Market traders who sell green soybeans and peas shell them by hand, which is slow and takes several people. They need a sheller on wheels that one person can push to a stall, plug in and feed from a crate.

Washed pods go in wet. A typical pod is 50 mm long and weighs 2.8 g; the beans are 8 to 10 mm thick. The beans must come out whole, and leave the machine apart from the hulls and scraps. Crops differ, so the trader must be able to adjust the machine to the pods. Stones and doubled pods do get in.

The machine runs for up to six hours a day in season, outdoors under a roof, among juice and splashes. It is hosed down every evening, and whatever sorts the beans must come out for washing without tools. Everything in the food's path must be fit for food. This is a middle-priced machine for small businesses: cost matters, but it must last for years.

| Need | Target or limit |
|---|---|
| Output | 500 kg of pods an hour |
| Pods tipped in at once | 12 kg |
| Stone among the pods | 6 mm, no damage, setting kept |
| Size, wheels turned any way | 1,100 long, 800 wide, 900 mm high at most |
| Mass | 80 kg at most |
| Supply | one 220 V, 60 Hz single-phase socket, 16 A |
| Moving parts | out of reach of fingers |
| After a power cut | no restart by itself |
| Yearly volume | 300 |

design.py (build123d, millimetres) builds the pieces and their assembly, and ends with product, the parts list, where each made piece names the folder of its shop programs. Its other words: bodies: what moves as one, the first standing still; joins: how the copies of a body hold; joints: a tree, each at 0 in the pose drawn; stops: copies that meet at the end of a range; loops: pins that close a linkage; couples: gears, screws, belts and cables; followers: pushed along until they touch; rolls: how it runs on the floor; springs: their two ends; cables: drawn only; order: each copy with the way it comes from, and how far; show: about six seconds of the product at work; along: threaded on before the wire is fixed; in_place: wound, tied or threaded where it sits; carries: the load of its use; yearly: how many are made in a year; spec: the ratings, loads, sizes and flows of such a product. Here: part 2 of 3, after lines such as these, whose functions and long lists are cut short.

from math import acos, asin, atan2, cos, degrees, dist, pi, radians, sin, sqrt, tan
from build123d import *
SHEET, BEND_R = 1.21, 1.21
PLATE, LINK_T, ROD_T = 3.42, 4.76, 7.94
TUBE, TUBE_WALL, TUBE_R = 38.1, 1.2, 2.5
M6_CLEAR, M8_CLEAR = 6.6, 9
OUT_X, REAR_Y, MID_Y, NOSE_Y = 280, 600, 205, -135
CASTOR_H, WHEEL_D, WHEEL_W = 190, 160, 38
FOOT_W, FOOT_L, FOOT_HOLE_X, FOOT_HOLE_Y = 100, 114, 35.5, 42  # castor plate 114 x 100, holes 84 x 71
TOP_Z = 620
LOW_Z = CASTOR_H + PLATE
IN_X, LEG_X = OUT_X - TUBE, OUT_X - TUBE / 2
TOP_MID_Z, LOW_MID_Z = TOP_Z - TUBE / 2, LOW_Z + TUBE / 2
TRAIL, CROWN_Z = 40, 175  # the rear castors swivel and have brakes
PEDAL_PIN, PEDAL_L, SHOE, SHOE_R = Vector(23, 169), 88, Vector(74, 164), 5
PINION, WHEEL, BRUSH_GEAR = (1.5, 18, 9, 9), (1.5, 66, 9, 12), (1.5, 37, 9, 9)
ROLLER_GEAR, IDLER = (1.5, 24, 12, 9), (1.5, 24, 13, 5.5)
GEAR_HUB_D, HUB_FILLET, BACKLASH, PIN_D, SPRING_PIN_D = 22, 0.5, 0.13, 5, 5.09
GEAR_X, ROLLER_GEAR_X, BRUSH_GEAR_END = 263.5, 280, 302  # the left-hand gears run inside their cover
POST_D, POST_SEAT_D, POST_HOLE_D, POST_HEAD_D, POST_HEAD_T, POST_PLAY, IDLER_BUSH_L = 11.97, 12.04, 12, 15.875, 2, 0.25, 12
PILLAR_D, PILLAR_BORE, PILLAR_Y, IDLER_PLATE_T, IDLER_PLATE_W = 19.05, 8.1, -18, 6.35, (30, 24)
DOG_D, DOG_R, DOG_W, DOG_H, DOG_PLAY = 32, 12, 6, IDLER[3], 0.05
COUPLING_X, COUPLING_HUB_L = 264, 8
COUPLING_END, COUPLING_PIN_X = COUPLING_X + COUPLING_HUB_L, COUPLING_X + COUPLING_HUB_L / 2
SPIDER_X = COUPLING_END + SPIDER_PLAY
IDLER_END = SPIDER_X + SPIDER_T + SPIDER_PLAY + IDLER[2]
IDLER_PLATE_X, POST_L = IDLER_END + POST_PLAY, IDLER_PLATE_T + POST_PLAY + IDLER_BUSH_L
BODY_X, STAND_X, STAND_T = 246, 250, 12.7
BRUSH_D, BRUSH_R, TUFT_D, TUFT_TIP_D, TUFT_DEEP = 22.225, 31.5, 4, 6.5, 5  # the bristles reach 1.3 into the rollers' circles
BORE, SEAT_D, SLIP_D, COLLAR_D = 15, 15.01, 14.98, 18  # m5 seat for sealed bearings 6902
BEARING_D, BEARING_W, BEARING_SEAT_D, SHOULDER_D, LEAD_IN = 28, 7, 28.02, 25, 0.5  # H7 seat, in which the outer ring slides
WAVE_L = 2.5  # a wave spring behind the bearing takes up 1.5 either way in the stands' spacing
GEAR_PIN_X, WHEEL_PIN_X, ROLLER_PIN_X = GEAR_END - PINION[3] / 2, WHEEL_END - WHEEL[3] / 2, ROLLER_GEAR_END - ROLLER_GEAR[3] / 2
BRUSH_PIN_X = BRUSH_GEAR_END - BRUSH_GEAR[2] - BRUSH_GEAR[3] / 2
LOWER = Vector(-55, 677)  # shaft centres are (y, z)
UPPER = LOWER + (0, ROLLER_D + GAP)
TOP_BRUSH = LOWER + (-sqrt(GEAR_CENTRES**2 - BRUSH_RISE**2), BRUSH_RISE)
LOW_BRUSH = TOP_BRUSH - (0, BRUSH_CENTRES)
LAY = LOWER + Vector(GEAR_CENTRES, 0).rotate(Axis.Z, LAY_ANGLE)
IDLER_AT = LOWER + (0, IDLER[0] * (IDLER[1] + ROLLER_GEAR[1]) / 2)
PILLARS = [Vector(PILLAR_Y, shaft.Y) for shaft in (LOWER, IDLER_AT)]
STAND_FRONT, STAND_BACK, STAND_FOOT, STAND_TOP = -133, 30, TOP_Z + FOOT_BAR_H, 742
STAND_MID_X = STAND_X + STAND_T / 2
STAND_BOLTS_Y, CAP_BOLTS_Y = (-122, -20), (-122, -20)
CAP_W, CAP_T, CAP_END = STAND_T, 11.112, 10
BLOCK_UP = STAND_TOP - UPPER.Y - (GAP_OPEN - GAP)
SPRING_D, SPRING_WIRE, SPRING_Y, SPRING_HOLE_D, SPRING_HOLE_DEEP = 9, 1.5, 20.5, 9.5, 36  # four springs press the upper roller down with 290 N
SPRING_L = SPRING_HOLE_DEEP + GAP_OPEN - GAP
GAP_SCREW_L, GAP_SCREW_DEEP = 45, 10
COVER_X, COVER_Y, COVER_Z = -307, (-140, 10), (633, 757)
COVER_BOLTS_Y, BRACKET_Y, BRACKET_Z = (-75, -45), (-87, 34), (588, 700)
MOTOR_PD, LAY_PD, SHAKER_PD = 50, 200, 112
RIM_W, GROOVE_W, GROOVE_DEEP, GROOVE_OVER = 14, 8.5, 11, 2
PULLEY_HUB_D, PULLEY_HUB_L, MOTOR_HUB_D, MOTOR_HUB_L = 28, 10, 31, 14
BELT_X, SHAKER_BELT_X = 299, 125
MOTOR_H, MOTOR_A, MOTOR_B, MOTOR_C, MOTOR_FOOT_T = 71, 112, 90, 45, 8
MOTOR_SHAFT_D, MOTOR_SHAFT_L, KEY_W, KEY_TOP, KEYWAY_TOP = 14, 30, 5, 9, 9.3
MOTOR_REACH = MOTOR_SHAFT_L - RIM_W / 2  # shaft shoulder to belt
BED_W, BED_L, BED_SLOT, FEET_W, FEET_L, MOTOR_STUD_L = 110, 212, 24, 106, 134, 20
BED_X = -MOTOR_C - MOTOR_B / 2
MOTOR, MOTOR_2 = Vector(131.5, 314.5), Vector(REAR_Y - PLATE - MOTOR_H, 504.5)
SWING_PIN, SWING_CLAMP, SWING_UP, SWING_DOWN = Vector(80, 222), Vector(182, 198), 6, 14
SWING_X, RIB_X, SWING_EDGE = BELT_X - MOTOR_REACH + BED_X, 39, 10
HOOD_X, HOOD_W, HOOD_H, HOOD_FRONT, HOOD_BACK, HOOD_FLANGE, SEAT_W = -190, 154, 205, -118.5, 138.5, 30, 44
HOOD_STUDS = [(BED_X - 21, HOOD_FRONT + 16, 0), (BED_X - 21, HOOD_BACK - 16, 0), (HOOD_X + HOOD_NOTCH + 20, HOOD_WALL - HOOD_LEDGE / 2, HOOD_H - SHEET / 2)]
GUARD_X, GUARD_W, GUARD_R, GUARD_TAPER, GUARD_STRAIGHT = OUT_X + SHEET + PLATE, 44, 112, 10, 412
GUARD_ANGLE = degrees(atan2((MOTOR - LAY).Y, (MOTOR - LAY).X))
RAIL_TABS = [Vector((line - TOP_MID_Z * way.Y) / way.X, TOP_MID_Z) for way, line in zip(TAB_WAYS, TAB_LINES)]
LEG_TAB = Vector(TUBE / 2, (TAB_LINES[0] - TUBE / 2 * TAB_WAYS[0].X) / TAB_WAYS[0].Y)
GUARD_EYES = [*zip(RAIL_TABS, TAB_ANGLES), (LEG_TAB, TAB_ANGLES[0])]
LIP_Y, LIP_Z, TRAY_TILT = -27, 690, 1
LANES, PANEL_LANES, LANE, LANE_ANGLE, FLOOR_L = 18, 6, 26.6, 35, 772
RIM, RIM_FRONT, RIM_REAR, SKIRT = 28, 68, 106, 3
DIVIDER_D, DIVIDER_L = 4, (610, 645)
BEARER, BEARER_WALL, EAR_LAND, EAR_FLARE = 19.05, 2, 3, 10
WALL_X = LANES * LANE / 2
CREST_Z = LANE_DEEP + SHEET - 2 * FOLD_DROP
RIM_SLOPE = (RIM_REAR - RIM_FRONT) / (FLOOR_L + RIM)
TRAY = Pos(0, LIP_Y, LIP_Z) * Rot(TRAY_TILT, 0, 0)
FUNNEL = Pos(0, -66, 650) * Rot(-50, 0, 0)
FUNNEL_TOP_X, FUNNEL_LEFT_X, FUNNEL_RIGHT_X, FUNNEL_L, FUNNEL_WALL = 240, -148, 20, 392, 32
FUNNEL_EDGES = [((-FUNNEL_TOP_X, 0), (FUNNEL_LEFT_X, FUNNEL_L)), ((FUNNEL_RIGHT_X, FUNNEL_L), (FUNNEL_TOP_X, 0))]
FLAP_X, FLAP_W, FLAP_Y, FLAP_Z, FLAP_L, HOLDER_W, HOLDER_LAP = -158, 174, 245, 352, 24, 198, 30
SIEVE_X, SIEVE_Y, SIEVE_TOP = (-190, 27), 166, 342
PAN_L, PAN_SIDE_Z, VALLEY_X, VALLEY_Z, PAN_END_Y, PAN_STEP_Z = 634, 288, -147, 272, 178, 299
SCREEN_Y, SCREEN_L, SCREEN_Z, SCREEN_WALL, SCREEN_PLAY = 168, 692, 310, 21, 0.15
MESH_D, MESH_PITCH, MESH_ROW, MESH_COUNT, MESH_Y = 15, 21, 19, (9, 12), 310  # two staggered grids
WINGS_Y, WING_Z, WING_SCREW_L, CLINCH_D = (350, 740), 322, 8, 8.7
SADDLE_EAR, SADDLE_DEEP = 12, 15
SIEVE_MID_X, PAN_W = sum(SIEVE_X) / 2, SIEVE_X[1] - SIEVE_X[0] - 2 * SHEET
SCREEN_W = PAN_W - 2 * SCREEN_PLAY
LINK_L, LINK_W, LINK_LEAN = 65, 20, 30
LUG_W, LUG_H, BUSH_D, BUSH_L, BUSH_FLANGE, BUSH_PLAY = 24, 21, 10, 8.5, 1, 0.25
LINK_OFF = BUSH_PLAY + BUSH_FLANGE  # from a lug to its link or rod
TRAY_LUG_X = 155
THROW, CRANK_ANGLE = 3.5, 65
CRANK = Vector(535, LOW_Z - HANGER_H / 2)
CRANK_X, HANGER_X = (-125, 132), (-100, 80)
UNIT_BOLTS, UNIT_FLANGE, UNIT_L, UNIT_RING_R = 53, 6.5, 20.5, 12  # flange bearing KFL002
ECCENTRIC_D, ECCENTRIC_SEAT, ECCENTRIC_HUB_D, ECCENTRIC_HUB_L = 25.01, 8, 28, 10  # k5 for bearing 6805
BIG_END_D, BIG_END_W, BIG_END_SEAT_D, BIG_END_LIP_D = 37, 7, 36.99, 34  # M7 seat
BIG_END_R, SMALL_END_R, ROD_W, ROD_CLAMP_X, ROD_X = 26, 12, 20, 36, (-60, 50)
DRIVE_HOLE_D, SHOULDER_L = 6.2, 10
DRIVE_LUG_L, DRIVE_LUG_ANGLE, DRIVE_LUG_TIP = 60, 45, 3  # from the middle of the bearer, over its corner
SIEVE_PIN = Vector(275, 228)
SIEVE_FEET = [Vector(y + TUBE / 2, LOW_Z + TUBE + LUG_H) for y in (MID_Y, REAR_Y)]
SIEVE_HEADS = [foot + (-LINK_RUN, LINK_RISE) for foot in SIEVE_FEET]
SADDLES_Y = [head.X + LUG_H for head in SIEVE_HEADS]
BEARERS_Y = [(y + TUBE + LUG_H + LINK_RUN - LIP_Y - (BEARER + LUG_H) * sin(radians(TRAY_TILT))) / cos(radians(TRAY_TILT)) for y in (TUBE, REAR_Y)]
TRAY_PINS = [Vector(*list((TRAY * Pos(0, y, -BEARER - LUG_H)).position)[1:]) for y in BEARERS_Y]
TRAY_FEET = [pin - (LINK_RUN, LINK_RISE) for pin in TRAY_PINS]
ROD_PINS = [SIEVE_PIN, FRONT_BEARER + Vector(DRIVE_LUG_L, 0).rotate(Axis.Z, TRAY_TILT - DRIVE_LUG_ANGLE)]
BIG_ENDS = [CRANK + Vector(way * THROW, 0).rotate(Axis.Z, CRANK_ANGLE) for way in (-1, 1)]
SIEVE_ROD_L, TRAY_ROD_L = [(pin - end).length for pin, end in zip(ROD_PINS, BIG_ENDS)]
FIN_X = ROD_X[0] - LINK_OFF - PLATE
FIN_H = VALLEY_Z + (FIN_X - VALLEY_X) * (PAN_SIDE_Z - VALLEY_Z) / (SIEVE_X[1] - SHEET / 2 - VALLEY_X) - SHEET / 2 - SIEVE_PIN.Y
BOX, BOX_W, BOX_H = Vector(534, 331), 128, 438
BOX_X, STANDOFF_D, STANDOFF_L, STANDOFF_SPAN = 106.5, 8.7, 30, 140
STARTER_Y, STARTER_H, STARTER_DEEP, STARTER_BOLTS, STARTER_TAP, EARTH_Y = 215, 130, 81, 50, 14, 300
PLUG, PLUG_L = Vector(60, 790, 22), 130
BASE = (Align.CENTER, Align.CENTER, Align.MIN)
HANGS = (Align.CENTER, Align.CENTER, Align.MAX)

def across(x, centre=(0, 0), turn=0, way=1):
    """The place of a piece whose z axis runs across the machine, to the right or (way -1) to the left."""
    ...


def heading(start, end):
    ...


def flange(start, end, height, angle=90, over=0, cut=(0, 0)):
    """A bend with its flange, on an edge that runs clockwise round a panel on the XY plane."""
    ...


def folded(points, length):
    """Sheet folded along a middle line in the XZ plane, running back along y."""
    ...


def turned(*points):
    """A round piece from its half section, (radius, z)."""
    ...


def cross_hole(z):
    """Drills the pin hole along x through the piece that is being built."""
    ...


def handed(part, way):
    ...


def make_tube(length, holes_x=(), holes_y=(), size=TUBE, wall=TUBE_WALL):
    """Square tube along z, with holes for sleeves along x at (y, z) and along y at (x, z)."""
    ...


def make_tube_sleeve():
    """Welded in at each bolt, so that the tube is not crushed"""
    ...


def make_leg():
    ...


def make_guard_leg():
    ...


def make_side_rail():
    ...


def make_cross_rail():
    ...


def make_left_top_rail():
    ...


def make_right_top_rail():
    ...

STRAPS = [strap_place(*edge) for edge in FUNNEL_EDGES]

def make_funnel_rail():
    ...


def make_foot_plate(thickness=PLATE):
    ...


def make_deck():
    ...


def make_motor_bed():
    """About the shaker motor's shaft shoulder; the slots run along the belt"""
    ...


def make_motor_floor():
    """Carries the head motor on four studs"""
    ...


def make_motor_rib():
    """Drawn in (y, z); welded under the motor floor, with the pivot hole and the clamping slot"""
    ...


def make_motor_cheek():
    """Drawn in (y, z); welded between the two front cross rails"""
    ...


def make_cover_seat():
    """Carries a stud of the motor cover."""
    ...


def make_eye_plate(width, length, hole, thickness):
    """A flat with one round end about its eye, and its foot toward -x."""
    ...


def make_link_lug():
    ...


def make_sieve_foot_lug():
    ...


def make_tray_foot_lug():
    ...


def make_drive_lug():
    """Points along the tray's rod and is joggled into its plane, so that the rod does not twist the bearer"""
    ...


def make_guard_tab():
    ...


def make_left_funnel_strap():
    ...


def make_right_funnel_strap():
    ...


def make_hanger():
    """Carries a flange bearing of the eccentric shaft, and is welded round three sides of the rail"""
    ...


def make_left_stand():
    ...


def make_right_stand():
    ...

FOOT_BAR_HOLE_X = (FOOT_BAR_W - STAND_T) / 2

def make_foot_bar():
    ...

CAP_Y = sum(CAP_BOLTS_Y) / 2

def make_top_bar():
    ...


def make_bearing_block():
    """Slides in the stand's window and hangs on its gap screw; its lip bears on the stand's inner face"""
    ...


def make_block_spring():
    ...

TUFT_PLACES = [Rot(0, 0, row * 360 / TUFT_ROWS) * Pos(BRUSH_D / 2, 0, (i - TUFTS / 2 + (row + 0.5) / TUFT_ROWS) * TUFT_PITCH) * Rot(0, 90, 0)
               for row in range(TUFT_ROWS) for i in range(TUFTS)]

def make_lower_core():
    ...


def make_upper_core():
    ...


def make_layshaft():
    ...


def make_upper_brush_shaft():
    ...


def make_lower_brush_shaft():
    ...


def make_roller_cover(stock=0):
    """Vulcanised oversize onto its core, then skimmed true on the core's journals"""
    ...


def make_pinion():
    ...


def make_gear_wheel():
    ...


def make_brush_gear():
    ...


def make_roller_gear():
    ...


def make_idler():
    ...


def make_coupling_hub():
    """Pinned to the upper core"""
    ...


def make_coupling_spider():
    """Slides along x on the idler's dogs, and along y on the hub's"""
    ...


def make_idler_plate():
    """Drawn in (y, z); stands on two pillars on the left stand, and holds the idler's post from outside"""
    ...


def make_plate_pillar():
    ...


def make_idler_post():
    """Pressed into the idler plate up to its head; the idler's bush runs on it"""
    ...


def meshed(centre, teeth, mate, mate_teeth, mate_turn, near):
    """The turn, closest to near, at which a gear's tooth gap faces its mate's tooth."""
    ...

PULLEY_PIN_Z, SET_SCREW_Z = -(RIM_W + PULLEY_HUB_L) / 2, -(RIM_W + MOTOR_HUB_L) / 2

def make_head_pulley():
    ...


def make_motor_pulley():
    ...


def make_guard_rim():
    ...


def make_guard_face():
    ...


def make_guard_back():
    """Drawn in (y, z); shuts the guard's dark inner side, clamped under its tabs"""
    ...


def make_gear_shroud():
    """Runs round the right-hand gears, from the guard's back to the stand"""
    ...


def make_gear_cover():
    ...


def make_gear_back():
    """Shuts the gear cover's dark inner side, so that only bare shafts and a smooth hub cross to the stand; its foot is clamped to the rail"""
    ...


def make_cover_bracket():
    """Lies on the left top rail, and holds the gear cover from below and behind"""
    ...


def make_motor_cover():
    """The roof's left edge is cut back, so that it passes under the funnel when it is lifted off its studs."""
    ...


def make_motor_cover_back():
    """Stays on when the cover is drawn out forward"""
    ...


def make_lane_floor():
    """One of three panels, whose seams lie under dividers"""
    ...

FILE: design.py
def make_tray_side(way):
    fold, back = SHEET + BEND_R, FLOOR_L + RIM
    top = (0, RIM_FRONT - fold), (back, RIM_REAR - fold)
    ear = BEARER + 2 * EAR_LAND
    with BuildPart() as side:
        with BuildSketch():
            Polygon((0, -SKIRT), (back, -SKIRT), top[1], top[0], align=None)
            with Locations(*[(y, -SKIRT) for y in BEARERS_Y]):  # an ear shuts each bearer's end, and is welded round it
                Polygon(*[(end * ear / 2, SKIRT - BEARER - EAR_LAND) for end in (-1, 1)], *[(end * (ear / 2 + EAR_FLARE), 0) for end in (1, -1)], align=None)
        extrude(amount=SHEET)
        add(flange(*top, RIM - fold, cut=(55, 0)))
    return handed(side.part, way)


def make_left_tray_side():
    return make_tray_side(-1)


def make_right_tray_side():
    return make_tray_side(1)

def make_tray_back():
    fold = SHEET + BEND_R
    top = RIM_FRONT + RIM_SLOPE * (FLOOR_L + fold) - fold
    with BuildPart() as back:
        with Locations((0, -SKIRT)):
            Box(2 * WALL_X, top + SKIRT, SHEET, align=(Align.CENTER, Align.MIN, Align.MIN))
        add(flange((-WALL_X, top), (WALL_X, top), RIM - fold, angle=90 - degrees(atan2(RIM_SLOPE, 1))))
    return back.part


def make_divider(length):
    with BuildPart() as rod:
        Cylinder(DIVIDER_D / 2, length, align=BASE)
    return rod.part


def make_short_divider():
    return make_divider(DIVIDER_L[0])


def make_long_divider():
    return make_divider(DIVIDER_L[1])


def make_tray_bearer():
    return make_tube(2 * WALL_X, size=BEARER, wall=BEARER_WALL)


def make_funnel():
    (a, b), (c, d) = FUNNEL_EDGES
    with BuildPart() as funnel:
        with BuildSketch():
            Polygon(d, c, b, a, align=None)
        extrude(amount=SHEET)
        add(flange(a, b, FUNNEL_WALL, cut=(8, 0)))
        add(flange(c, d, FUNNEL_WALL, cut=(0, 8)))
    return funnel.part


def make_flap_holder():
    """Welded across the funnel's walls at its mouth; its x runs back along the machine"""
    top = SHEET + BEND_R + FUNNEL_WALL + SHEET / 2
    start, knee = [(FUNNEL * Pos(0, FUNNEL_L + along, top)).position for along in (-HOLDER_LAP, 3)]
    return folded([(start.Y, start.Z), (knee.Y, knee.Z), (FLAP_Y, knee.Z), (FLAP_Y, FLAP_Z)], HOLDER_W)


PAN_LINE = [(SIEVE_X[0] + SHEET / 2, SIEVE_TOP), (SIEVE_X[0] + SHEET / 2, PAN_SIDE_Z), (VALLEY_X, VALLEY_Z), (SIEVE_X[1] - SHEET / 2, PAN_SIDE_Z), (SIEVE_X[1] - SHEET / 2, SIEVE_TOP)]


def make_sieve_pan():
    with BuildPart() as pan:
        add(folded(PAN_LINE, PAN_L))
        with Locations(*[Plane.YZ * Pos(y - SIEVE_Y, WING_Z) for y in WINGS_Y]):
            Hole(M6_CLEAR / 2)
    return pan.part


def pan_section(side):
    """All that lies within the pan's inner (side -1) or outer (1) face."""
    with BuildSketch() as section:
        with BuildLine():
            Polyline(PAN_LINE[0] + Vector(0, 5), *PAN_LINE[1:-1], PAN_LINE[-1] + Vector(0, 5), close=True)
        make_face()
        offset(amount=side * SHEET / 2, kind=Kind.INTERSECTION)
        fillet(vertices().filter_by_position(Axis.Y, 0, PAN_STEP_Z), BEND_R + SHEET * (side > 0))
    return section.sketch


def make_pan_end():
    """The sieve's front wall, stepped back where it closes the pan's bottom."""
    front, back, step = SIEVE_Y + SHEET / 2, PAN_END_Y - SHEET / 2, PAN_STEP_Z + SHEET / 2
    with BuildPart() as end:
        with Locations(Pos(SIEVE_X[1], 0) * Rot(0, 0, 90)):
            add(folded([(front, SIEVE_TOP), (front, step), (back, step), (back, VALLEY_Z)], SIEVE_X[1] - SIEVE_X[0]))
        extrude(Plane.XZ * pan_section(-1), amount=PAN_END_Y + 1, dir=(0, 1, 0), mode=Mode.INTERSECT)
    return end.part


def make_screen():
    """Held by four wing screws, and drawn out to the rear for washing or for another size of bean."""
    fold = SHEET + BEND_R
    x = SCREEN_W / 2 - fold
    with BuildPart() as screen:
        with BuildSketch():
            Rectangle(2 * x, SCREEN_L, align=(Align.CENTER, Align.MIN))
            with Locations(*[(way * MESH_PITCH / 4, MESH_Y + way * MESH_ROW / 2) for way in (-1, 1)]), GridLocations(MESH_PITCH, 2 * MESH_ROW, *MESH_COUNT):
                Circle(MESH_D / 2, mode=Mode.SUBTRACT)
        extrude(amount=SHEET)
        add(flange((-x, 0), (-x, SCREEN_L), SCREEN_WALL - fold, cut=(0, 15)))
        add(flange((x, SCREEN_L), (x, 0), SCREEN_WALL - fold, cut=(15, 0)))
        with Locations(*[Plane.YZ * Pos(y - SCREEN_Y, WING_Z - SCREEN_Z) for y in WINGS_Y]):
            Hole(CLINCH_D / 2)
    return screen.part


def make_sieve_saddle():
    """Drawn in (x, z); welded round the pan, with an ear for a link's lug on each side"""
    (left, right), low, ear = SIEVE_X, PAN_SIDE_Z - SADDLE_DEEP, SIEVE_HEADS[0].Y
    with BuildPart() as saddle:
        with BuildSketch():
            Polygon((left - SADDLE_EAR, ear + LUG_W / 2), (left - SADDLE_EAR, ear - LUG_W / 2), (left - 4, low), (VALLEY_X, VALLEY_Z - SADDLE_DEEP),
                    (right + 4, low), (right + SADDLE_EAR, ear - LUG_W / 2), (right + SADDLE_EAR, ear + LUG_W / 2), align=None)
            add(pan_section(1), mode=Mode.SUBTRACT)
        extrude(amount=PLATE)
    return saddle.part


def make_sieve_fin():
    """A keel from saddle to saddle: they take the rod's moment, and the pan's floor only its push."""
    front, back, low = SADDLES_Y[0] + PLATE - SIEVE_PIN.X, SADDLES_Y[1] - SIEVE_PIN.X, FIN_H - SADDLE_DEEP + 1
    with BuildPart() as fin:
        with BuildSketch():
            Circle(LUG_W / 2)
            Polygon((-LUG_W / 2, 0), (LUG_W / 2, 0), (FIN_H, FIN_H / 2), (back, low), (back, FIN_H), (front, FIN_H), (front, low), align=None)
            Circle(DRIVE_HOLE_D / 2, mode=Mode.SUBTRACT)
        extrude(amount=PLATE)
    return fin.part


# Shaker

def make_link():
    """Both eyes take bushes, which swing on shoulder screws."""
    with BuildPart() as link:
        with BuildSketch(), Locations((LINK_L / 2, 0)):
            SlotCenterToCenter(LINK_L, LINK_W)
            with GridLocations(LINK_L, 0, 2, 1):
                Circle(BUSH_D / 2, mode=Mode.SUBTRACT)
        extrude(amount=LINK_T)
    return link.part


ECCENTRIC_PIN_Z = -ECCENTRIC_HUB_L / 2
CRANK_PINS = [ROD_X[0] + ROD_T - ECCENTRIC_PIN_Z, ROD_X[1] + ROD_T - ECCENTRIC_PIN_Z, SHAKER_BELT_X + PULLEY_PIN_Z]


def make_eccentric_shaft():
    """Carries both eccentrics and the shaker pulley"""
    with BuildPart() as shaft:
        with Locations((0, 0, CRANK_X[0])):
            Cylinder(SLIP_D / 2, CRANK_X[1] - CRANK_X[0], align=BASE)
        chamfer(edges().filter_by(GeomType.CIRCLE), 0.5)
        for z in CRANK_PINS:
            cross_hole(z)
    return shaft.part


def make_eccentric():
    """Its bore lies off centre, toward -x"""
    with BuildPart() as eccentric:
        Cylinder(ECCENTRIC_D / 2, ECCENTRIC_SEAT, align=BASE)
        chamfer(edges().sort_by(Axis.Z)[-1], 0.5)
        Cylinder(ECCENTRIC_HUB_D / 2, ECCENTRIC_HUB_L, align=HANGS)
        with Locations((-THROW, 0)):
            Hole(BORE / 2)
        cross_hole(ECCENTRIC_PIN_Z)
    return eccentric.part


def make_rod(length):
    """Its bearing is shut in between the lip and the eccentric's hub."""
    with BuildPart() as rod:
        with BuildSketch():
            Circle(BIG_END_R)
            Rectangle(length, ROD_W, align=(Align.MIN, Align.CENTER))
            with Locations((length, 0)):
                Circle(SMALL_END_R)
            fillet([v for v in vertices() if abs(v.Y) > 1], 20)
            Circle(BIG_END_LIP_D / 2, mode=Mode.SUBTRACT)
            with Locations((ROD_CLAMP_X, 0)):
                Circle(4, mode=Mode.SUBTRACT)  # takes a clamping screw while the big end is bored
            with Locations((length, 0)):
                Circle(BUSH_D / 2, mode=Mode.SUBTRACT)
        extrude(amount=ROD_T)
        with Locations((0, 0, ROD_T)):
            Hole(BIG_END_SEAT_D / 2, BIG_END_W)
    return rod.part

def make_sieve_rod():
    return make_rod(SIEVE_ROD_L)


def make_tray_rod():
    return make_rod(TRAY_ROD_L)


# Bought parts: their outsides only

def make_ring(outside, bore, length):
    with BuildPart() as ring:
        Cylinder(outside / 2, length, align=BASE)
        Hole(bore / 2)
    return ring.part


def make_bolt(d, length):
    flats, head = {6: (10, 4), 8: (13, 5.3)}[d]
    with BuildPart() as bolt:
        with BuildSketch():
            RegularPolygon(flats / 2, 6, major_radius=False)
        extrude(amount=head)
        Cylinder(d / 2, length, align=HANGS)
    return bolt.part


def make_nut(d, insert=False):
    flats, height, collar = {6: (10, 5.2, 1.8), 8: (13, 6.8, 2.4)}[d]
    with BuildPart() as nut:
        with BuildSketch():
            RegularPolygon(flats / 2, 6, major_radius=False)
        extrude(amount=height)
        if insert:
            Cylinder(0.45 * flats, height + collar, align=BASE)
        Hole(d / 2)
    return nut.part


def make_pin(d, length, align=Align.CENTER):
    with BuildPart() as pin:
        Cylinder(d / 2, length, align=align)
    return pin.part


def make_tuft():
    tip, foot = BRUSH_R - BRUSH_D / 2, (TUFT_D - 0.1) / 2  # with room for the resin
    return turned((0, -TUFT_DEEP), (foot, -TUFT_DEEP), (foot, 0), (TUFT_TIP_D / 2, tip), (0, tip))


def make_bush():
    bore, seat = 4.03, (BUSH_D + 0.06) / 2  # tight in its eye
    return turned((bore, -BUSH_FLANGE), (7.5, -BUSH_FLANGE), (7.5, 0), (seat, 0), (seat, BUSH_L), (bore, BUSH_L))


def make_shoulder_screw():
    return turned((0, -11), (3, -11), (3, 0), (3.99, 0), (3.99, SHOULDER_L), (6.5, SHOULDER_L), (6.5, SHOULDER_L + 5.5), (0, SHOULDER_L + 5.5))

def make_fork(axle_y, top):
    """A castor's two legs and its axle bolt, from the floor; top: the legs' upper corners, (y, z)."""
    axle = Vector(axle_y, WHEEL_D / 2)
    with BuildPart() as fork:
        with BuildSketch(Plane.YZ.offset(29), Plane.YZ.offset(-32)):
            with Locations(axle):
                Circle(14)
            Polygon((axle_y - 14, axle.Y), (axle_y + 14, axle.Y), *top, align=None)
        extrude(amount=3)
        with Locations(across(0, axle)):
            Cylinder(6, 82)
        with BuildSketch(Plane.YZ.offset(32), Plane.YZ.offset(-40)), Locations(axle):
            RegularPolygon(10, 6)
        extrude(amount=8)
    return fork.part


CASTOR_PLATE_Z = CASTOR_H - 3


def make_castor_fork():
    with BuildPart() as fork:
        with Locations((0, 0, CASTOR_PLATE_Z)):
            add(make_foot_plate(3))
        add(make_fork(0, [(27, CASTOR_PLATE_Z), (-27, CASTOR_PLATE_Z)]))
    return fork.part


def make_swivel_plate():
    with BuildPart() as plate:
        with Locations((0, 0, CASTOR_PLATE_Z)):
            add(make_foot_plate(3))
            Cylinder(36, CASTOR_PLATE_Z - CROWN_Z - 3, align=HANGS)  # ball race
            Cylinder(8, CASTOR_PLATE_Z - CROWN_Z + 1, align=HANGS)
        with Locations((0, 0, CROWN_Z - 0.1)):
            Cylinder(14, 4, align=HANGS)
    return plate.part


def make_swivel_fork():
    with BuildPart() as fork:
        with Locations((0, 0, CROWN_Z)):
            Cylinder(36, 3, align=BASE)
            Cylinder(8.05, 3, align=BASE, mode=Mode.SUBTRACT)
        add(make_fork(TRAIL, [(PEDAL_PIN.X + 6, CROWN_Z), (-20, CROWN_Z)]))
        with Locations(across(0, PEDAL_PIN)):
            Cylinder(2.5, 64)
    return fork.part


def make_brake_pedal():
    with BuildPart() as pedal:
        with BuildSketch(Plane.YZ):
            with Locations(PEDAL_PIN):
                Circle(5)
                Rectangle(PEDAL_L, 3, align=(Align.MIN, Align.MAX))
                Circle(2.55, mode=Mode.SUBTRACT)
            with Locations(SHOE):
                Circle(SHOE_R)
        extrude(amount=WHEEL_W / 2, both=True)
    return pedal.part


def make_castor_wheel():
    with BuildPart() as wheel:
        Cylinder(WHEEL_D / 2, WHEEL_W)
        fillet(edges().filter_by(GeomType.CIRCLE), 8)
        with BuildSketch(Plane.XY.offset(WHEEL_W / 2 - 8), Plane.XY.offset(-WHEEL_W / 2)):
            Circle(60)
            Circle(22, mode=Mode.SUBTRACT)
        extrude(amount=8, mode=Mode.SUBTRACT)
        Cylinder(10, 57)
        Hole(6.05)
    return wheel.part


GLAND_Z = 85


def make_motor():
    """Along x, from the middle of its shaft shoulder."""
    with BuildPart() as motor:
        with BuildSketch(Plane.YZ.offset(-160)):
            Circle(68)
        extrude(amount=-54)
        fillet(edges().sort_by(Axis.X)[0], 18)
        with BuildSketch(Plane.YZ):
            Circle(56)
            with PolarLocations(60, 24):
                Rectangle(12, 3)
        extrude(amount=-160)
        with Locations((BED_X, 0, -MOTOR_H)):
            Box(FEET_W, FEET_L, MOTOR_FOOT_T, align=BASE)
            Box(MOTOR_B, 60, 24, align=BASE)
            with GridLocations(MOTOR_B, MOTOR_A, 2, 2):
                Cylinder(3.5, MOTOR_FOOT_T, align=BASE, mode=Mode.SUBTRACT)
        with Locations((BED_X, 0, 50)):
            Box(90, 84, 50, align=BASE)  # terminal and capacitor box
        with Locations(Pos(BED_X + 45, 0, GLAND_Z) * Rot(0, 90, 0)):
            Cylinder(10, 20, align=BASE)
        with Locations(Rot(0, 90, 0)):
            Hole(MOTOR_SHAFT_D / 2 + 0.02, 40)
    return motor.part


def make_motor_shaft():
    with BuildPart() as shaft:
        with Locations((0, 0, -40)):
            Cylinder(MOTOR_SHAFT_D / 2, 40 + MOTOR_SHAFT_L, align=BASE)
        with Locations((0, 0, 4)):
            Box(KEY_TOP, KEY_W, 22, align=(Align.MIN, Align.CENTER, Align.MIN))
    return shaft.part


def make_belt(big_d, centres):
    """Round a pulley at the origin and the motor's pulley on +x."""
    lean, slope = degrees(asin((big_d - MOTOR_PD) / 2 / centres)), tan(radians(18))
    a, b = [Vector(0, d / 2).rotate(Axis.Z, -lean) + (x, 0) for d, x in ((big_d, 0), (MOTOR_PD, centres))]
    with BuildPart() as belt:
        with BuildLine() as path:
            Line(a, b)
            ThreePointArc(b, (centres + MOTOR_PD / 2, 0), (b.X, -b.Y))
            Line((b.X, -b.Y), (a.X, -a.Y))
            ThreePointArc((a.X, -a.Y), (-big_d / 2, 0), a)
        with BuildSketch(Plane(a, x_dir=a, z_dir=b - a)):
            Polygon(*[(r, way * (GROOVE_W / 2 + r * slope)) for r, way in ((2, -1), (2, 1), (-6, 1), (-6, -1))], align=None)
        sweep(path=path.line)
    return belt.part


def make_unit_housing():
    with BuildPart() as housing:
        with BuildSketch():
            Circle(21)
            SlotCenterToCenter(UNIT_BOLTS, 15)
            with GridLocations(UNIT_BOLTS, 0, 2, 1):
                Circle(3.5, mode=Mode.SUBTRACT)
        extrude(amount=UNIT_FLANGE)
        Cylinder(18, 13, align=BASE)
        Hole(UNIT_RING_R + 0.02)
    return housing.part


UNIT_SCREW_Z = 17


def make_unit_ring():
    with BuildPart() as ring:
        with Locations((0, 0, 1)):
            Cylinder(UNIT_RING_R, UNIT_L - 1, align=BASE)
        Hole(BORE / 2)
        with Locations(Pos(UNIT_RING_R, 0, UNIT_SCREW_Z) * Rot(0, 90, 0)):
            Hole(2, UNIT_RING_R)
    return ring.part


def make_edge_trim():
    """Pushed onto the sieve's front and side walls."""
    with BuildPart() as trim:
        for width, top, mode in ((5, 2.5, Mode.ADD), (SHEET - 0.3, 0, Mode.SUBTRACT)):
            grow = (width - SHEET) / 2
            with BuildSketch(Plane.XY.offset(top)):
                with Locations((0, -grow)):
                    Rectangle(PAN_W + 2 * SHEET + 2 * grow, PAN_L + grow, align=(Align.CENTER, Align.MIN))
                with Locations((0, SHEET + grow)):
                    Rectangle(PAN_W - 2 * grow, PAN_L, align=(Align.CENTER, Align.MIN), mode=Mode.SUBTRACT)
            extrude(amount=-top - 10, mode=mode)
    return trim.part


def make_flap():
    """Along x, from the edge that it is pushed onto; its soft lip stops the beans that bounce from the funnel, and lets those on the screen pass"""
    with BuildPart() as flap:
        with BuildSketch(Plane.YZ):
            with Locations((0, -2.5)):
                Rectangle(5, 12.5, align=(Align.CENTER, Align.MIN))
            Rectangle(1.5, FLAP_L, align=(Align.CENTER, Align.MAX))
            Rectangle(SHEET - 0.8, 10, align=(Align.CENTER, Align.MIN), mode=Mode.SUBTRACT)
        extrude(amount=FLAP_W)
    return flap.part


def make_wing_screw():
    with BuildPart() as screw:
        Cone(6.5, 5, 8, align=BASE)
        with BuildSketch(Plane.XZ):
            Polygon((-5, 1), (5, 1), (16, 9), (14, 16), (9, 16), (3, 8), (-3, 8), (-9, 16), (-14, 16), (-16, 9), align=None)
        extrude(amount=1.2, both=True)
        Cylinder(3, WING_SCREW_L, align=HANGS)
    return screw.part


def make_clinch_nut():
    return turned((3, -0.9), (CLINCH_D / 2, -0.9), (CLINCH_D / 2, 0), (5.5, 0), (5.5, 4), (3, 4))


STARTER_GLANDS = [(x, y) for x in (25, 60) for y in (-20, 20)]


def make_starter():
    """From the middle of its top rear edge; start button, hold-to-run reverse button and feed switch face +x, the emergency stop up, the glands down."""
    with BuildPart() as starter:
        Box(STARTER_DEEP, 80, STARTER_H, align=(Align.MIN, Align.CENTER, Align.MAX))
        fillet(edges().filter_by(Axis.X), 5)
        with Locations(*[Pos(STARTER_DEEP, 0, -z) * Rot(0, 90, 0) for z in (28, 65, 102)]):
            Cylinder(14, 8, align=BASE)
        with Locations((STARTER_DEEP / 2, 0, 0)):
            add(turned((0, 0), (14, 0), (14, 18), (20, 18), (20, 26), (14, 30), (0, 30)))
        with Locations(*[(x, y, -STARTER_H) for x, y in STARTER_GLANDS]):
            Cylinder(9, 18, align=HANGS)
        with Locations(*[Pos(0, way * STARTER_BOLTS / 2, -TUBE / 2) * Rot(0, -90, 0) for way in (-1, 1)]):
            Hole(3, STARTER_TAP)
    return starter.part


def make_end_cap():
    with BuildPart() as cap:
        with BuildSketch():
            RectangleRounded(TUBE, TUBE, TUBE_R)
        extrude(amount=3)
        with BuildSketch():
            RectangleRounded(TUBE, TUBE, TUBE_R)
            offset(amount=0.03 - TUBE_WALL)  # the ribs as squeezed in the tube
            Rectangle(30, 30, mode=Mode.SUBTRACT)
        extrude(amount=-6)
    return cap.part


LUG_T, LUG_MOUTH, LOCK_WASHER_T, STUD_L, NUT_H = 0.8, (-18, 0, 2.7), 0.7, 12, 5.2


def make_earth_lug():
    with BuildPart() as lug:
        add(make_eye_plate(11, 10, 6.4, LUG_T))
        with Locations(Pos(LUG_MOUTH) * Rot(0, 90, 0)):
            Cylinder(2.5, 10, align=BASE)
    return lug.part


def make_plug():
    with BuildPart() as plug:
        with Locations((0, 0, 18)):
            Box(50, 2 * PLUG.Z, PLUG_L - 38, align=BASE)
        fillet(edges().filter_by(Axis.Z), 8)
        Cylinder(18, 18, align=BASE)
        Cylinder(7, PLUG_L, align=BASE)
        with GridLocations(19, 0, 2, 1):
            Cylinder(2.4, 19, align=HANGS)
    return plug.part


# Places

SIDES = (-1, 1)
BACK, DOWN = Rot(-90, 0, 0), Rot(180, 0, 0)
CORNERS = [(way * LEG_X, y + TUBE / 2) for y in (0, REAR_Y) for way in SIDES]
CASTOR_BOLTS = [(x + way * FOOT_HOLE_X * (-1 if x < 0 else 1), y + way * FOOT_HOLE_Y) for x, y in CORNERS for way in SIDES]
SWIVELS = [Pos(corner) * Rot(0, 0, 180) for corner in CORNERS[2:]]
AXLES = [(x, Vector(y - TRAIL * (i > 1), WHEEL_D / 2)) for i, (x, y) in enumerate(CORNERS)]
CROSS_RAILS = [(0, LOW_MID_Z), (MID_Y, LOW_MID_Z), (REAR_Y, LOW_MID_Z), (REAR_Y, TOP_Z - 210), (REAR_Y, TOP_MID_Z)]
MOTORS = [Pos(BELT_X - MOTOR_REACH, MOTOR.X, MOTOR.Y), Pos(SHAKER_BELT_X - MOTOR_REACH, MOTOR_2.X, MOTOR_2.Y) * Rot(90, 0, 0)]
MOTOR_FEET = [motor * Pos(BED_X + i * MOTOR_B / 2, j * MOTOR_A / 2, -MOTOR_H) for motor in MOTORS for i in SIDES for j in SIDES]
SWING_BOLTS = [across(SWING_X + way * (RIB_X - PLATE), at, way=-way) for way in SIDES for at in (SWING_PIN, SWING_CLAMP)]
SEATS = Pos(BELT_X - MOTOR_REACH, MOTOR.X, LOW_Z + TUBE + PLATE)
HOOD = SEATS * Pos(HOOD_X + HOOD_W, 0) * Rot(0, 0, 90)
MOTOR_PULLEYS = [across(BELT_X, MOTOR, 90), across(SHAKER_BELT_X, MOTOR_2, 90)]

TURN = {"lower": 90 - 180 / ROLLER_GEAR[1]}  # the coupling stands with its hub's dogs upright
TURN["upper"] = TURN["idler"] = meshed(IDLER_AT, IDLER[1], LOWER, ROLLER_GEAR[1], TURN["lower"], 0)
TURN["lay"] = meshed(LAY, PINION[1], LOWER, WHEEL[1], TURN["lower"], 90)
TURN["top brush"] = meshed(TOP_BRUSH, PINION[1], LOWER, WHEEL[1], TURN["lower"], 100)
TURN["low brush"] = meshed(LOW_BRUSH, BRUSH_GEAR[1], TOP_BRUSH, BRUSH_GEAR[1], TURN["top brush"], 100)
CENTRE = {"lower": LOWER, "upper": UPPER, "lay": LAY, "top brush": TOP_BRUSH, "low brush": LOW_BRUSH}


def on(shaft, x=0, way=1):
    return across(x, CENTRE[shaft], TURN[shaft], way)


def on_crank(x, way=1):
    return across(x, CRANK, CRANK_ANGLE, way)


RADIAL = Rot(0, 90, 0)
HEAD_BEARINGS = [on(shaft, way * STAND_X, way) for shaft in CENTRE for way in SIDES]
WAVE_SPRINGS = [*[on(shaft, -STAND_X - BEARING_W, -1) for shaft in CENTRE], on("upper", STAND_X + BEARING_W)]
GEAR_PINS = [("lower", WHEEL_PIN_X), ("lay", GEAR_PIN_X), ("top brush", GEAR_PIN_X), ("top brush", -BRUSH_PIN_X), ("low brush", -BRUSH_PIN_X), ("lower", -ROLLER_PIN_X), ("upper", -COUPLING_PIN_X)]
IDLER_PLACE = across(-IDLER_END, IDLER_AT, TURN["idler"])
IDLER_WAY, HUB_WAY = [Vector(1, 0).rotate(Axis.Z, TURN["idler"] + turn) for turn in (0, 90)]  # the lines of their dogs
SPIDER_AT = IDLER_AT + IDLER_WAY * (UPPER - IDLER_AT).dot(IDLER_WAY)
HUB_DOGS = [UPPER + HUB_WAY * way * (DOG_R + DOG_D / 2) / 2 for way in SIDES]
SPRING_FEET = [(way * STAND_MID_X, UPPER.X + end * SPRING_Y, STAND_TOP - SPRING_L) for way in SIDES for end in SIDES]
GAP_NUTS = [Pos(way * STAND_MID_X, UPPER.X, STAND_TOP + CAP_T) for way in SIDES]
WINGS = [across(x, (y, WING_Z), way=way) for y in WINGS_Y for x, way in zip(SIEVE_X, SIDES)]

# body carried, x of the lugs' outer face, the way that it looks, foot, head
LINKS = [("sieve", x + way * SADDLE_EAR, way, foot, head) for foot, head in zip(SIEVE_FEET, SIEVE_HEADS) for x, way in zip(SIEVE_X, SIDES)]
LINKS += [("tray", way * TRAY_LUG_X, way, foot, pin) for foot, pin in zip(TRAY_FEET, TRAY_PINS) for way in SIDES]
FOOT_LUGS = [across(x, foot, 90 if body == "sieve" else 0, way) for body, x, way, foot, _ in LINKS]
FOOT_LUGS[2:4] = [place * Pos(0, 0, LINK_T + 2 * LINK_OFF) * DOWN for place in FOOT_LUGS[2:4]]  # turned round: a rear leg is in the way of the key
TRAY_FOOT_LUGS = [across(x - way * PLATE / 2, foot, way=1 if foot.Y < TOP_MID_Z else -1) for _, x, way, foot, _ in LINKS[4:]]
HEAD_LUGS = [across(x, head, 180 if body == "sieve" else TRAY_TILT - 90, way) for body, x, way, _, head in LINKS]
PIVOTS = FOOT_LUGS + HEAD_LUGS + [across(x - LINK_OFF, pin) for x, pin in zip(ROD_X, ROD_PINS)]
UNITS = [across(x + way * PLATE, CRANK, 0, way) for x, way in zip(HANGER_X, SIDES)]
UNIT_RINGS = [on_crank(x + way * PLATE, way) for x, way in zip(HANGER_X, SIDES)]
ECCENTRICS = [across(x + ROD_T, end, heading(CRANK, end), -1) for x, end in zip(ROD_X, BIG_ENDS)]
RODS = [across(x, end, heading(end, pin)) for x, end, pin in zip(ROD_X, BIG_ENDS, ROD_PINS)]
CRESTS = [TRAY * Pos((i - LANES / 2) * LANE, FLOOR_L, CREST_Z + DIVIDER_D / 2) * Rot(90, 0, 0) for i in range(1, LANES)]
COVER_HOLES = [(y, TOP_MID_Z) for y in COVER_BOLTS_Y]
STARTER_HOLES = [(STARTER_Y + way * STARTER_BOLTS / 2, TOP_MID_Z) for way in SIDES]
STRAP_BOLTS = [place * Pos(0, 0, -TUBE) * DOWN for place in STRAPS]
GUARD_BOLTS = [*[across(GUARD_X, eye) for eye, _ in GUARD_EYES], *[across(-GUARD_X, at, way=-1) for at in COVER_HOLES]]
STAND_BOLTS = [Pos(way * STAND_MID_X, y, TOP_Z - TUBE) * DOWN for way in SIDES for y in STAND_BOLTS_Y]
CAP_SCREWS = [Pos(way * STAND_MID_X, y, STAND_TOP + CAP_T) for way in SIDES for y in CAP_BOLTS_Y]
STARTER_SCREWS = [across(IN_X, at, way=-1) for at in STARTER_HOLES]
SLEEVES = [
    *[across(-OUT_X, at) for at in COVER_HOLES],
    *[place * DOWN for place in STAND_BOLTS],
    *[across(IN_X, at) for at in (*STARTER_HOLES, *RAIL_TABS, LEG_TAB)],
    *[place * Pos(0, 0, -TUBE) for place in STRAPS],
]
STANDOFFS = [across(BOX_X, BOX + (0, way * STANDOFF_SPAN / 2)) for way in SIDES]
BOX_SCREWS = [place * Pos(0, 0, STANDOFF_L + SHEET) for place in STANDOFFS]
ON_WASHER = Pos(0, 0, LOCK_WASHER_T)
EARTH = across(OUT_X, (EARTH_Y, TOP_MID_Z), 90)
EARTH_LUG = EARTH * ON_WASHER

if __name__ == "__main__":
    leg, side_rail, cross_rail, foot_plate, cover_seat = make_leg(), make_side_rail(), make_cross_rail(), make_foot_plate(), make_cover_seat()

    fork, wheel, motor, motor_shaft = make_castor_fork(), make_castor_wheel(), make_motor(), make_motor_shaft()
    link_lug, link, bush, hanger, eccentric = make_link_lug(), make_link(), make_bush(), make_hanger(), make_eccentric()
    sieve_foot_lug, tray_foot_lug = make_sieve_foot_lug(), make_tray_foot_lug()
    foot_bar, top_bar, block, spring, cover, tuft = make_foot_bar(), make_top_bar(), make_bearing_block(), make_block_spring(), make_roller_cover(), make_tuft()
    sleeve, standoff = make_tube_sleeve(), make_ring(STANDOFF_D, 6, STANDOFF_L)
    pinion, brush_gear, motor_pulley = make_pinion(), make_brush_gear(), make_motor_pulley()
    lane_floor, short_divider, long_divider, bearer, tab = make_lane_floor(), make_short_divider(), make_long_divider(), make_tray_bearer(), make_guard_tab()
    inner_ring, outer_ring = make_ring(19.2, BORE, BEARING_W), make_ring(BEARING_D, 19.4, BEARING_W)

    big_inner, big_outer = make_ring(28.8, 25, BIG_END_W), make_ring(BIG_END_D, 29, BIG_END_W)
    housing, unit_ring, shoulder_screw, end_cap = make_unit_housing(), make_unit_ring(), make_shoulder_screw(), make_end_cap()
    gear_pin, hub_pin = make_pin(SPRING_PIN_D, GEAR_HUB_D), make_pin(SPRING_PIN_D, PULLEY_HUB_D)
    stud, motor_stud, lock_washer = make_pin(6, STUD_L, BASE), make_pin(6, MOTOR_STUD_L, BASE), make_ring(11, 6.4, LOCK_WASHER_T)
    swivel_plate, swivel_fork, pedal, rib, cheek = make_swivel_plate(), make_swivel_fork(), make_brake_pedal(), make_motor_rib(), make_motor_cheek()
    pillar, saddle, wing_screw, clinch_nut = make_plate_pillar(), make_sieve_saddle(), make_wing_screw(), make_clinch_nut()
    idler_bush, idler_bolt = make_ring(BORE + 0.03, 12.01, IDLER_BUSH_L), make_bolt(8, 45)
    wave_spring = make_ring(27.5, 23.5, WAVE_L)
    ring_screw, pulley_screw = make_pin(4, 4, HANGS), make_pin(4, 6, HANGS)
    m6 = {length: make_bolt(6, length) for length in (10, 16, 20, GAP_SCREW_L, 50, 55, 60)}
    m8, nut_6, lock_6, lock_8 = make_bolt(8, 20), make_nut(6), make_nut(6, True), make_nut(8, True)
    assembly = Compound(children=[
        *[Pos(*CORNERS[i], LOW_Z) * leg for i in (0, 2, 3)],  # Leg
        Pos(*CORNERS[1], LOW_Z) * make_guard_leg(),  # Guard leg-1
        *[Pos(way * LEG_X, TUBE, LOW_MID_Z) * BACK * side_rail for way in SIDES],  # Side rail
        *[across(-IN_X, (y + TUBE / 2, z)) * cross_rail for y, z in CROSS_RAILS],  # Cross rail
        across(-IN_X, (1.5 * TUBE, TOP_MID_Z)) * make_funnel_rail(),  # Funnel rail-1
        Pos(-LEG_X, NOSE_Y, TOP_MID_Z) * BACK * make_left_top_rail(),  # Left top rail-1
        Pos(LEG_X, NOSE_Y, TOP_MID_Z) * BACK * make_right_top_rail(),  # Right top rail-1
        *[Pos(way * LEG_X, y, TOP_MID_Z) * Rot(turn, 0, 0) * end_cap for y, turn in ((NOSE_Y, 90), (REAR_Y + TUBE, -90)) for way in SIDES],  # End cap
        *[place * sleeve for place in SLEEVES],  # Tube sleeve
        *[Pos(x, y, CASTOR_H) * foot_plate for x, y in CORNERS],  # Foot plate
        Pos(-IN_X, TUBE, LOW_Z + 3) * make_deck(),  # Deck-1
        MOTORS[0] * Pos(BED_X, 0, -MOTOR_H) * make_motor_floor(),  # Motor floor-1
        *[across(SWING_X + way * (RIB_X - PLATE / 2) - PLATE / 2) * rib for way in SIDES],  # Motor rib
        *[across(SWING_X + way * (RIB_X + PLATE / 2) - PLATE / 2) * cheek for way in SIDES],  # Motor cheek
        *[place * m6[16] for place in SWING_BOLTS],  # Swing bolt
        *[place * Pos(0, 0, -2 * PLATE) * DOWN * lock_6 for place in SWING_BOLTS],  # Swing nut
        MOTORS[1] * Pos(0, 0, -MOTOR_H - PLATE) * make_motor_bed(),  # Motor bed-1
        *[SEATS * Pos(BED_X, y) * cover_seat for _, y, _ in HOOD_STUDS[:2]],  # Cover seat
        *[SEATS * Pos(at) * stud for at in HOOD_STUDS],  # Cover stud
        *[across(x + (way - 1) * PLATE / 2, CRANK) * hanger for x, way in zip(HANGER_X, SIDES)],  # Hanger
        *[place * Pos(0, 0, -PLATE) * sieve_foot_lug for place in FOOT_LUGS[:4]],  # Sieve foot lug
        *[place * Pos(0, 0, -PLATE / 2) * tray_foot_lug for place in TRAY_FOOT_LUGS],  # Tray foot lug
        *[place * Pos(0, 0, -PLATE) * link_lug for place in HEAD_LUGS],  # Link lug
        *[Pos(corner) * fork for corner in CORNERS[:2]],  # Castor fork
        *[across(x, axle) * wheel for x, axle in AXLES[:2]],  # Castor wheel
        *[place * swivel_plate for place in SWIVELS],  # Swivel plate
        *[place * swivel_fork for place in SWIVELS],  # Swivel fork
        *[across(x, axle) * wheel for x, axle in AXLES[2:]],  # Swivel wheel
        *[place * pedal for place in SWIVELS],  # Brake pedal
        *[Pos(x, y, CASTOR_PLATE_Z) * DOWN * m8 for x, y in CASTOR_BOLTS],  # Castor bolt
        *[Pos(x, y, LOW_Z) * lock_8 for x, y in CASTOR_BOLTS],  # Castor nut
        *[place * motor for place in MOTORS],  # Motor
        *[place * Pos(0, 0, -MOTOR_REACH) * motor_shaft for place in MOTOR_PULLEYS],  # Motor shaft
        *[place * motor_stud for place in MOTOR_FEET[:4]],  # Motor stud
        *[place * Pos(0, 0, -PLATE) * DOWN * m6[20] for place in MOTOR_FEET[4:]],  # Motor bolt
        *[place * Pos(0, 0, MOTOR_FOOT_T) * lock_6 for place in MOTOR_FEET],  # Motor nut
        *[place * motor_pulley for place in MOTOR_PULLEYS],  # Motor pulley
        *[place * Pos(KEY_TOP + 6, 0, SET_SCREW_Z) * RADIAL * pulley_screw for place in MOTOR_PULLEYS],  # Pulley screw
        HOOD * make_motor_cover(),  # Motor cover-1
        HOOD * make_motor_cover_back(),  # Motor cover back-1
        *[SEATS * Pos(x, y, z + SHEET) * lock_6 for x, y, z in HOOD_STUDS],  # Cover nut
        *[Pos(way * (STAND_MID_X - FOOT_BAR_HOLE_X), sum(STAND_BOLTS_Y) / 2, TOP_Z) * Rot(0, 0, 90 - 90 * way) * foot_bar for way in SIDES],  # Foot bar
        across(-STAND_X, way=-1) * make_left_stand(),  # Left stand-1
        across(STAND_X) * make_right_stand(),  # Right stand-1
        *[place * ON_WASHER * m6[60] for place in STAND_BOLTS],  # Stand bolt
        *[across(way * STAND_X, UPPER, 90 - 90 * way, way) * block for way in SIDES],  # Bearing block
        *[Pos(foot) * spring for foot in SPRING_FEET],  # Block spring
        *[Pos(way * STAND_MID_X, CAP_Y, STAND_TOP) * top_bar for way in SIDES],  # Top bar
        *[place * ON_WASHER * m6[20] for place in CAP_SCREWS],  # Top bar screw
        *[Pos(way * STAND_MID_X, UPPER.X, UPPER.Y + BLOCK_UP - GAP_SCREW_DEEP + GAP_SCREW_L) * m6[GAP_SCREW_L] for way in SIDES],  # Gap screw
        *[place * nut_6 for place in GAP_NUTS],  # Gap nut
        *[place * Pos(0, 0, NUT_H) * nut_6 for place in GAP_NUTS],  # Gap lock nut
        on("lower") * make_lower_core(),  # Lower core-1
        on("upper") * make_upper_core(),  # Upper core-1
        *[on(shaft) * cover for shaft in ("lower", "upper")],  # Roller cover
        on("lay") * make_layshaft(),  # Layshaft-1
        on("top brush") * make_upper_brush_shaft(),  # Upper brush shaft-1
        on("low brush") * make_lower_brush_shaft(),  # Lower brush shaft-1
        *[on(shaft) * place * tuft for shaft in ("top brush", "low brush") for place in TUFT_PLACES],  # Tuft
        *[place * inner_ring for place in HEAD_BEARINGS],  # Bearing inner ring
        *[place * outer_ring for place in HEAD_BEARINGS],  # Bearing outer ring
        *[place * wave_spring for place in WAVE_SPRINGS],  # Wave spring
        on("lower", GEAR_X) * make_gear_wheel(),  # Gear wheel-1
        *[on(shaft, GEAR_X) * pinion for shaft in ("lay", "top brush")],  # Pinion
        *[on(shaft, -BRUSH_GEAR_END) * brush_gear for shaft in ("top brush", "low brush")],  # Brush gear
        on("lower", -ROLLER_GEAR_X, -1) * make_roller_gear(),  # Roller gear-1
        on("upper", -COUPLING_X, -1) * make_coupling_hub(),  # Coupling hub-1
        *[on(shaft, x) * RADIAL * gear_pin for shaft, x in GEAR_PINS],  # Gear pin
        across(-SPIDER_X, SPIDER_AT, TURN["idler"], -1) * make_coupling_spider(),  # Coupling spider-1
        IDLER_PLACE * make_idler(),  # Idler-1
        IDLER_PLACE * idler_bush,  # Idler bush-1
        across(-IDLER_PLATE_X - IDLER_PLATE_T, IDLER_AT) * make_idler_post(),  # Idler post-1
        across(-IDLER_PLATE_X - IDLER_PLATE_T) * make_idler_plate(),  # Idler plate-1
        *[across(-IDLER_PLATE_X, at) * pillar for at in PILLARS],  # Plate pillar
        *[across(-IDLER_PLATE_X - IDLER_PLATE_T, at, way=-1) * idler_bolt for at in PILLARS],  # Idler bolt
        on("lay", BELT_X, -1) * make_head_pulley(),  # Head pulley-1
        across(BELT_X, LAY, GUARD_ANGLE) * make_belt(LAY_PD, (MOTOR - LAY).length),  # Head belt-1
        across(OUT_X) * make_guard_back(),  # Guard back-1
        Pos(OUT_X, 0) * Rot(0, 0, 90) * make_gear_shroud(),  # Gear shroud-1
        across(GUARD_X, LAY, GUARD_ANGLE) * make_guard_rim(),  # Guard rim-1
        across(GUARD_X + GUARD_W + SHEET, LAY, GUARD_ANGLE, -1) * make_guard_face(),  # Guard face-1
        *[across(GUARD_X - PLATE, eye, angle) * tab for eye, angle in GUARD_EYES],  # Guard tab
        *[place * m6[55] for place in GUARD_BOLTS],  # Guard bolt
        *[place * Pos(0, 0, IN_X - GUARD_X) * DOWN * lock_6 for place in GUARD_BOLTS],  # Guard nut
        across(COVER_X) * make_gear_cover(),  # Gear cover-1
        across(-GUARD_X) * make_cover_bracket(),  # Cover bracket-1
        Pos() * make_gear_back(),  # Gear back-1
        *[TRAY * Pos(i * PANEL_LANES * LANE) * lane_floor for i in (-1, 0, 1)],  # Lane floor
        TRAY * across(-WALL_X, way=-1) * make_left_tray_side(),  # Left tray side-1
        TRAY * across(WALL_X) * make_right_tray_side(),  # Right tray side-1
        TRAY * Pos(0, FLOOR_L) * BACK * Rot(0, 0, 180) * make_tray_back(),  # Tray back-1
        *[place * short_divider for place in CRESTS[0::2]],  # Short divider
        *[place * long_divider for place in CRESTS[1::2]],  # Long divider
        *[TRAY * across(-WALL_X, (y, -BEARER / 2)) * bearer for y in BEARERS_Y],  # Tray bearer
        across(ROD_X[1] - LINK_OFF - PLATE, ROD_PINS[1], TRAY_TILT - DRIVE_LUG_ANGLE) * make_drive_lug(),  # Drive lug-1
        FUNNEL * make_funnel(),  # Funnel-1

        STRAPS[0] * Rot(0, 0, 180) * make_left_funnel_strap(),  # Left funnel strap-1
        STRAPS[1] * make_right_funnel_strap(),  # Right funnel strap-1
        Pos(FLAP_X + HOLDER_W, 0) * Rot(0, 0, 90) * make_flap_holder(),  # Flap holder-1
        Pos(FLAP_X, FLAP_Y, FLAP_Z) * make_flap(),  # Flap-1
        Pos(0, SIEVE_Y) * make_sieve_pan(),  # Sieve pan-1
        Pos() * make_pan_end(),  # Pan end-1
        *[Pos(0, y + PLATE) * Rot(90, 0, 0) * saddle for y in SADDLES_Y],  # Sieve saddle

        Pos(SIEVE_MID_X, SCREEN_Y, SCREEN_Z) * make_screen(),  # Screen-1
        *[place * Pos(0, 0, -2 * SHEET - SCREEN_PLAY) * DOWN * clinch_nut for place in WINGS],  # Screen nut
        *[place * wing_screw for place in WINGS],  # Wing screw
        across(FIN_X, SIEVE_PIN) * make_sieve_fin(),  # Sieve fin-1
        Pos(SIEVE_MID_X, SIEVE_Y, SIEVE_TOP) * make_edge_trim(),  # Edge trim-1
        *[across(x + way * LINK_OFF, foot, heading(foot, head), way) * link for _, x, way, foot, head in LINKS],  # Link
        *[place * Pos(0, 0, LINK_OFF) * bush for place in PIVOTS],  # Bush
        *[place * housing for place in UNITS],  # Flange housing
        *[place * unit_ring for place in UNIT_RINGS],  # Flange ring
        *[place * Pos(SLIP_D / 2 + 4, 0, UNIT_SCREW_Z) * RADIAL * ring_screw for place in UNIT_RINGS],  # Ring screw
        *[place * Pos(end * UNIT_BOLTS / 2, 0, -PLATE) * DOWN * m6[20] for place in UNITS for end in SIDES],  # Flange bolt
        *[place * Pos(end * UNIT_BOLTS / 2, 0, UNIT_FLANGE) * lock_6 for place in UNITS for end in SIDES],  # Flange nut
        on_crank(0) * make_eccentric_shaft(),  # Eccentric shaft-1
        *[place * eccentric for place in ECCENTRICS],  # Eccentric
        *[place * Pos(0, 0, ROD_T - BIG_END_W) * big_inner for place in RODS],  # Big end inner ring
        *[place * Pos(0, 0, ROD_T - BIG_END_W) * big_outer for place in RODS],  # Big end outer ring
        RODS[0] * make_sieve_rod(),  # Sieve rod-1
        RODS[1] * make_tray_rod(),  # Tray rod-1
        *[place * shoulder_screw for place in PIVOTS],  # Shoulder screw
        *[place * Pos(0, 0, -PLATE) * DOWN * lock_6 for place in PIVOTS],  # Shoulder nut
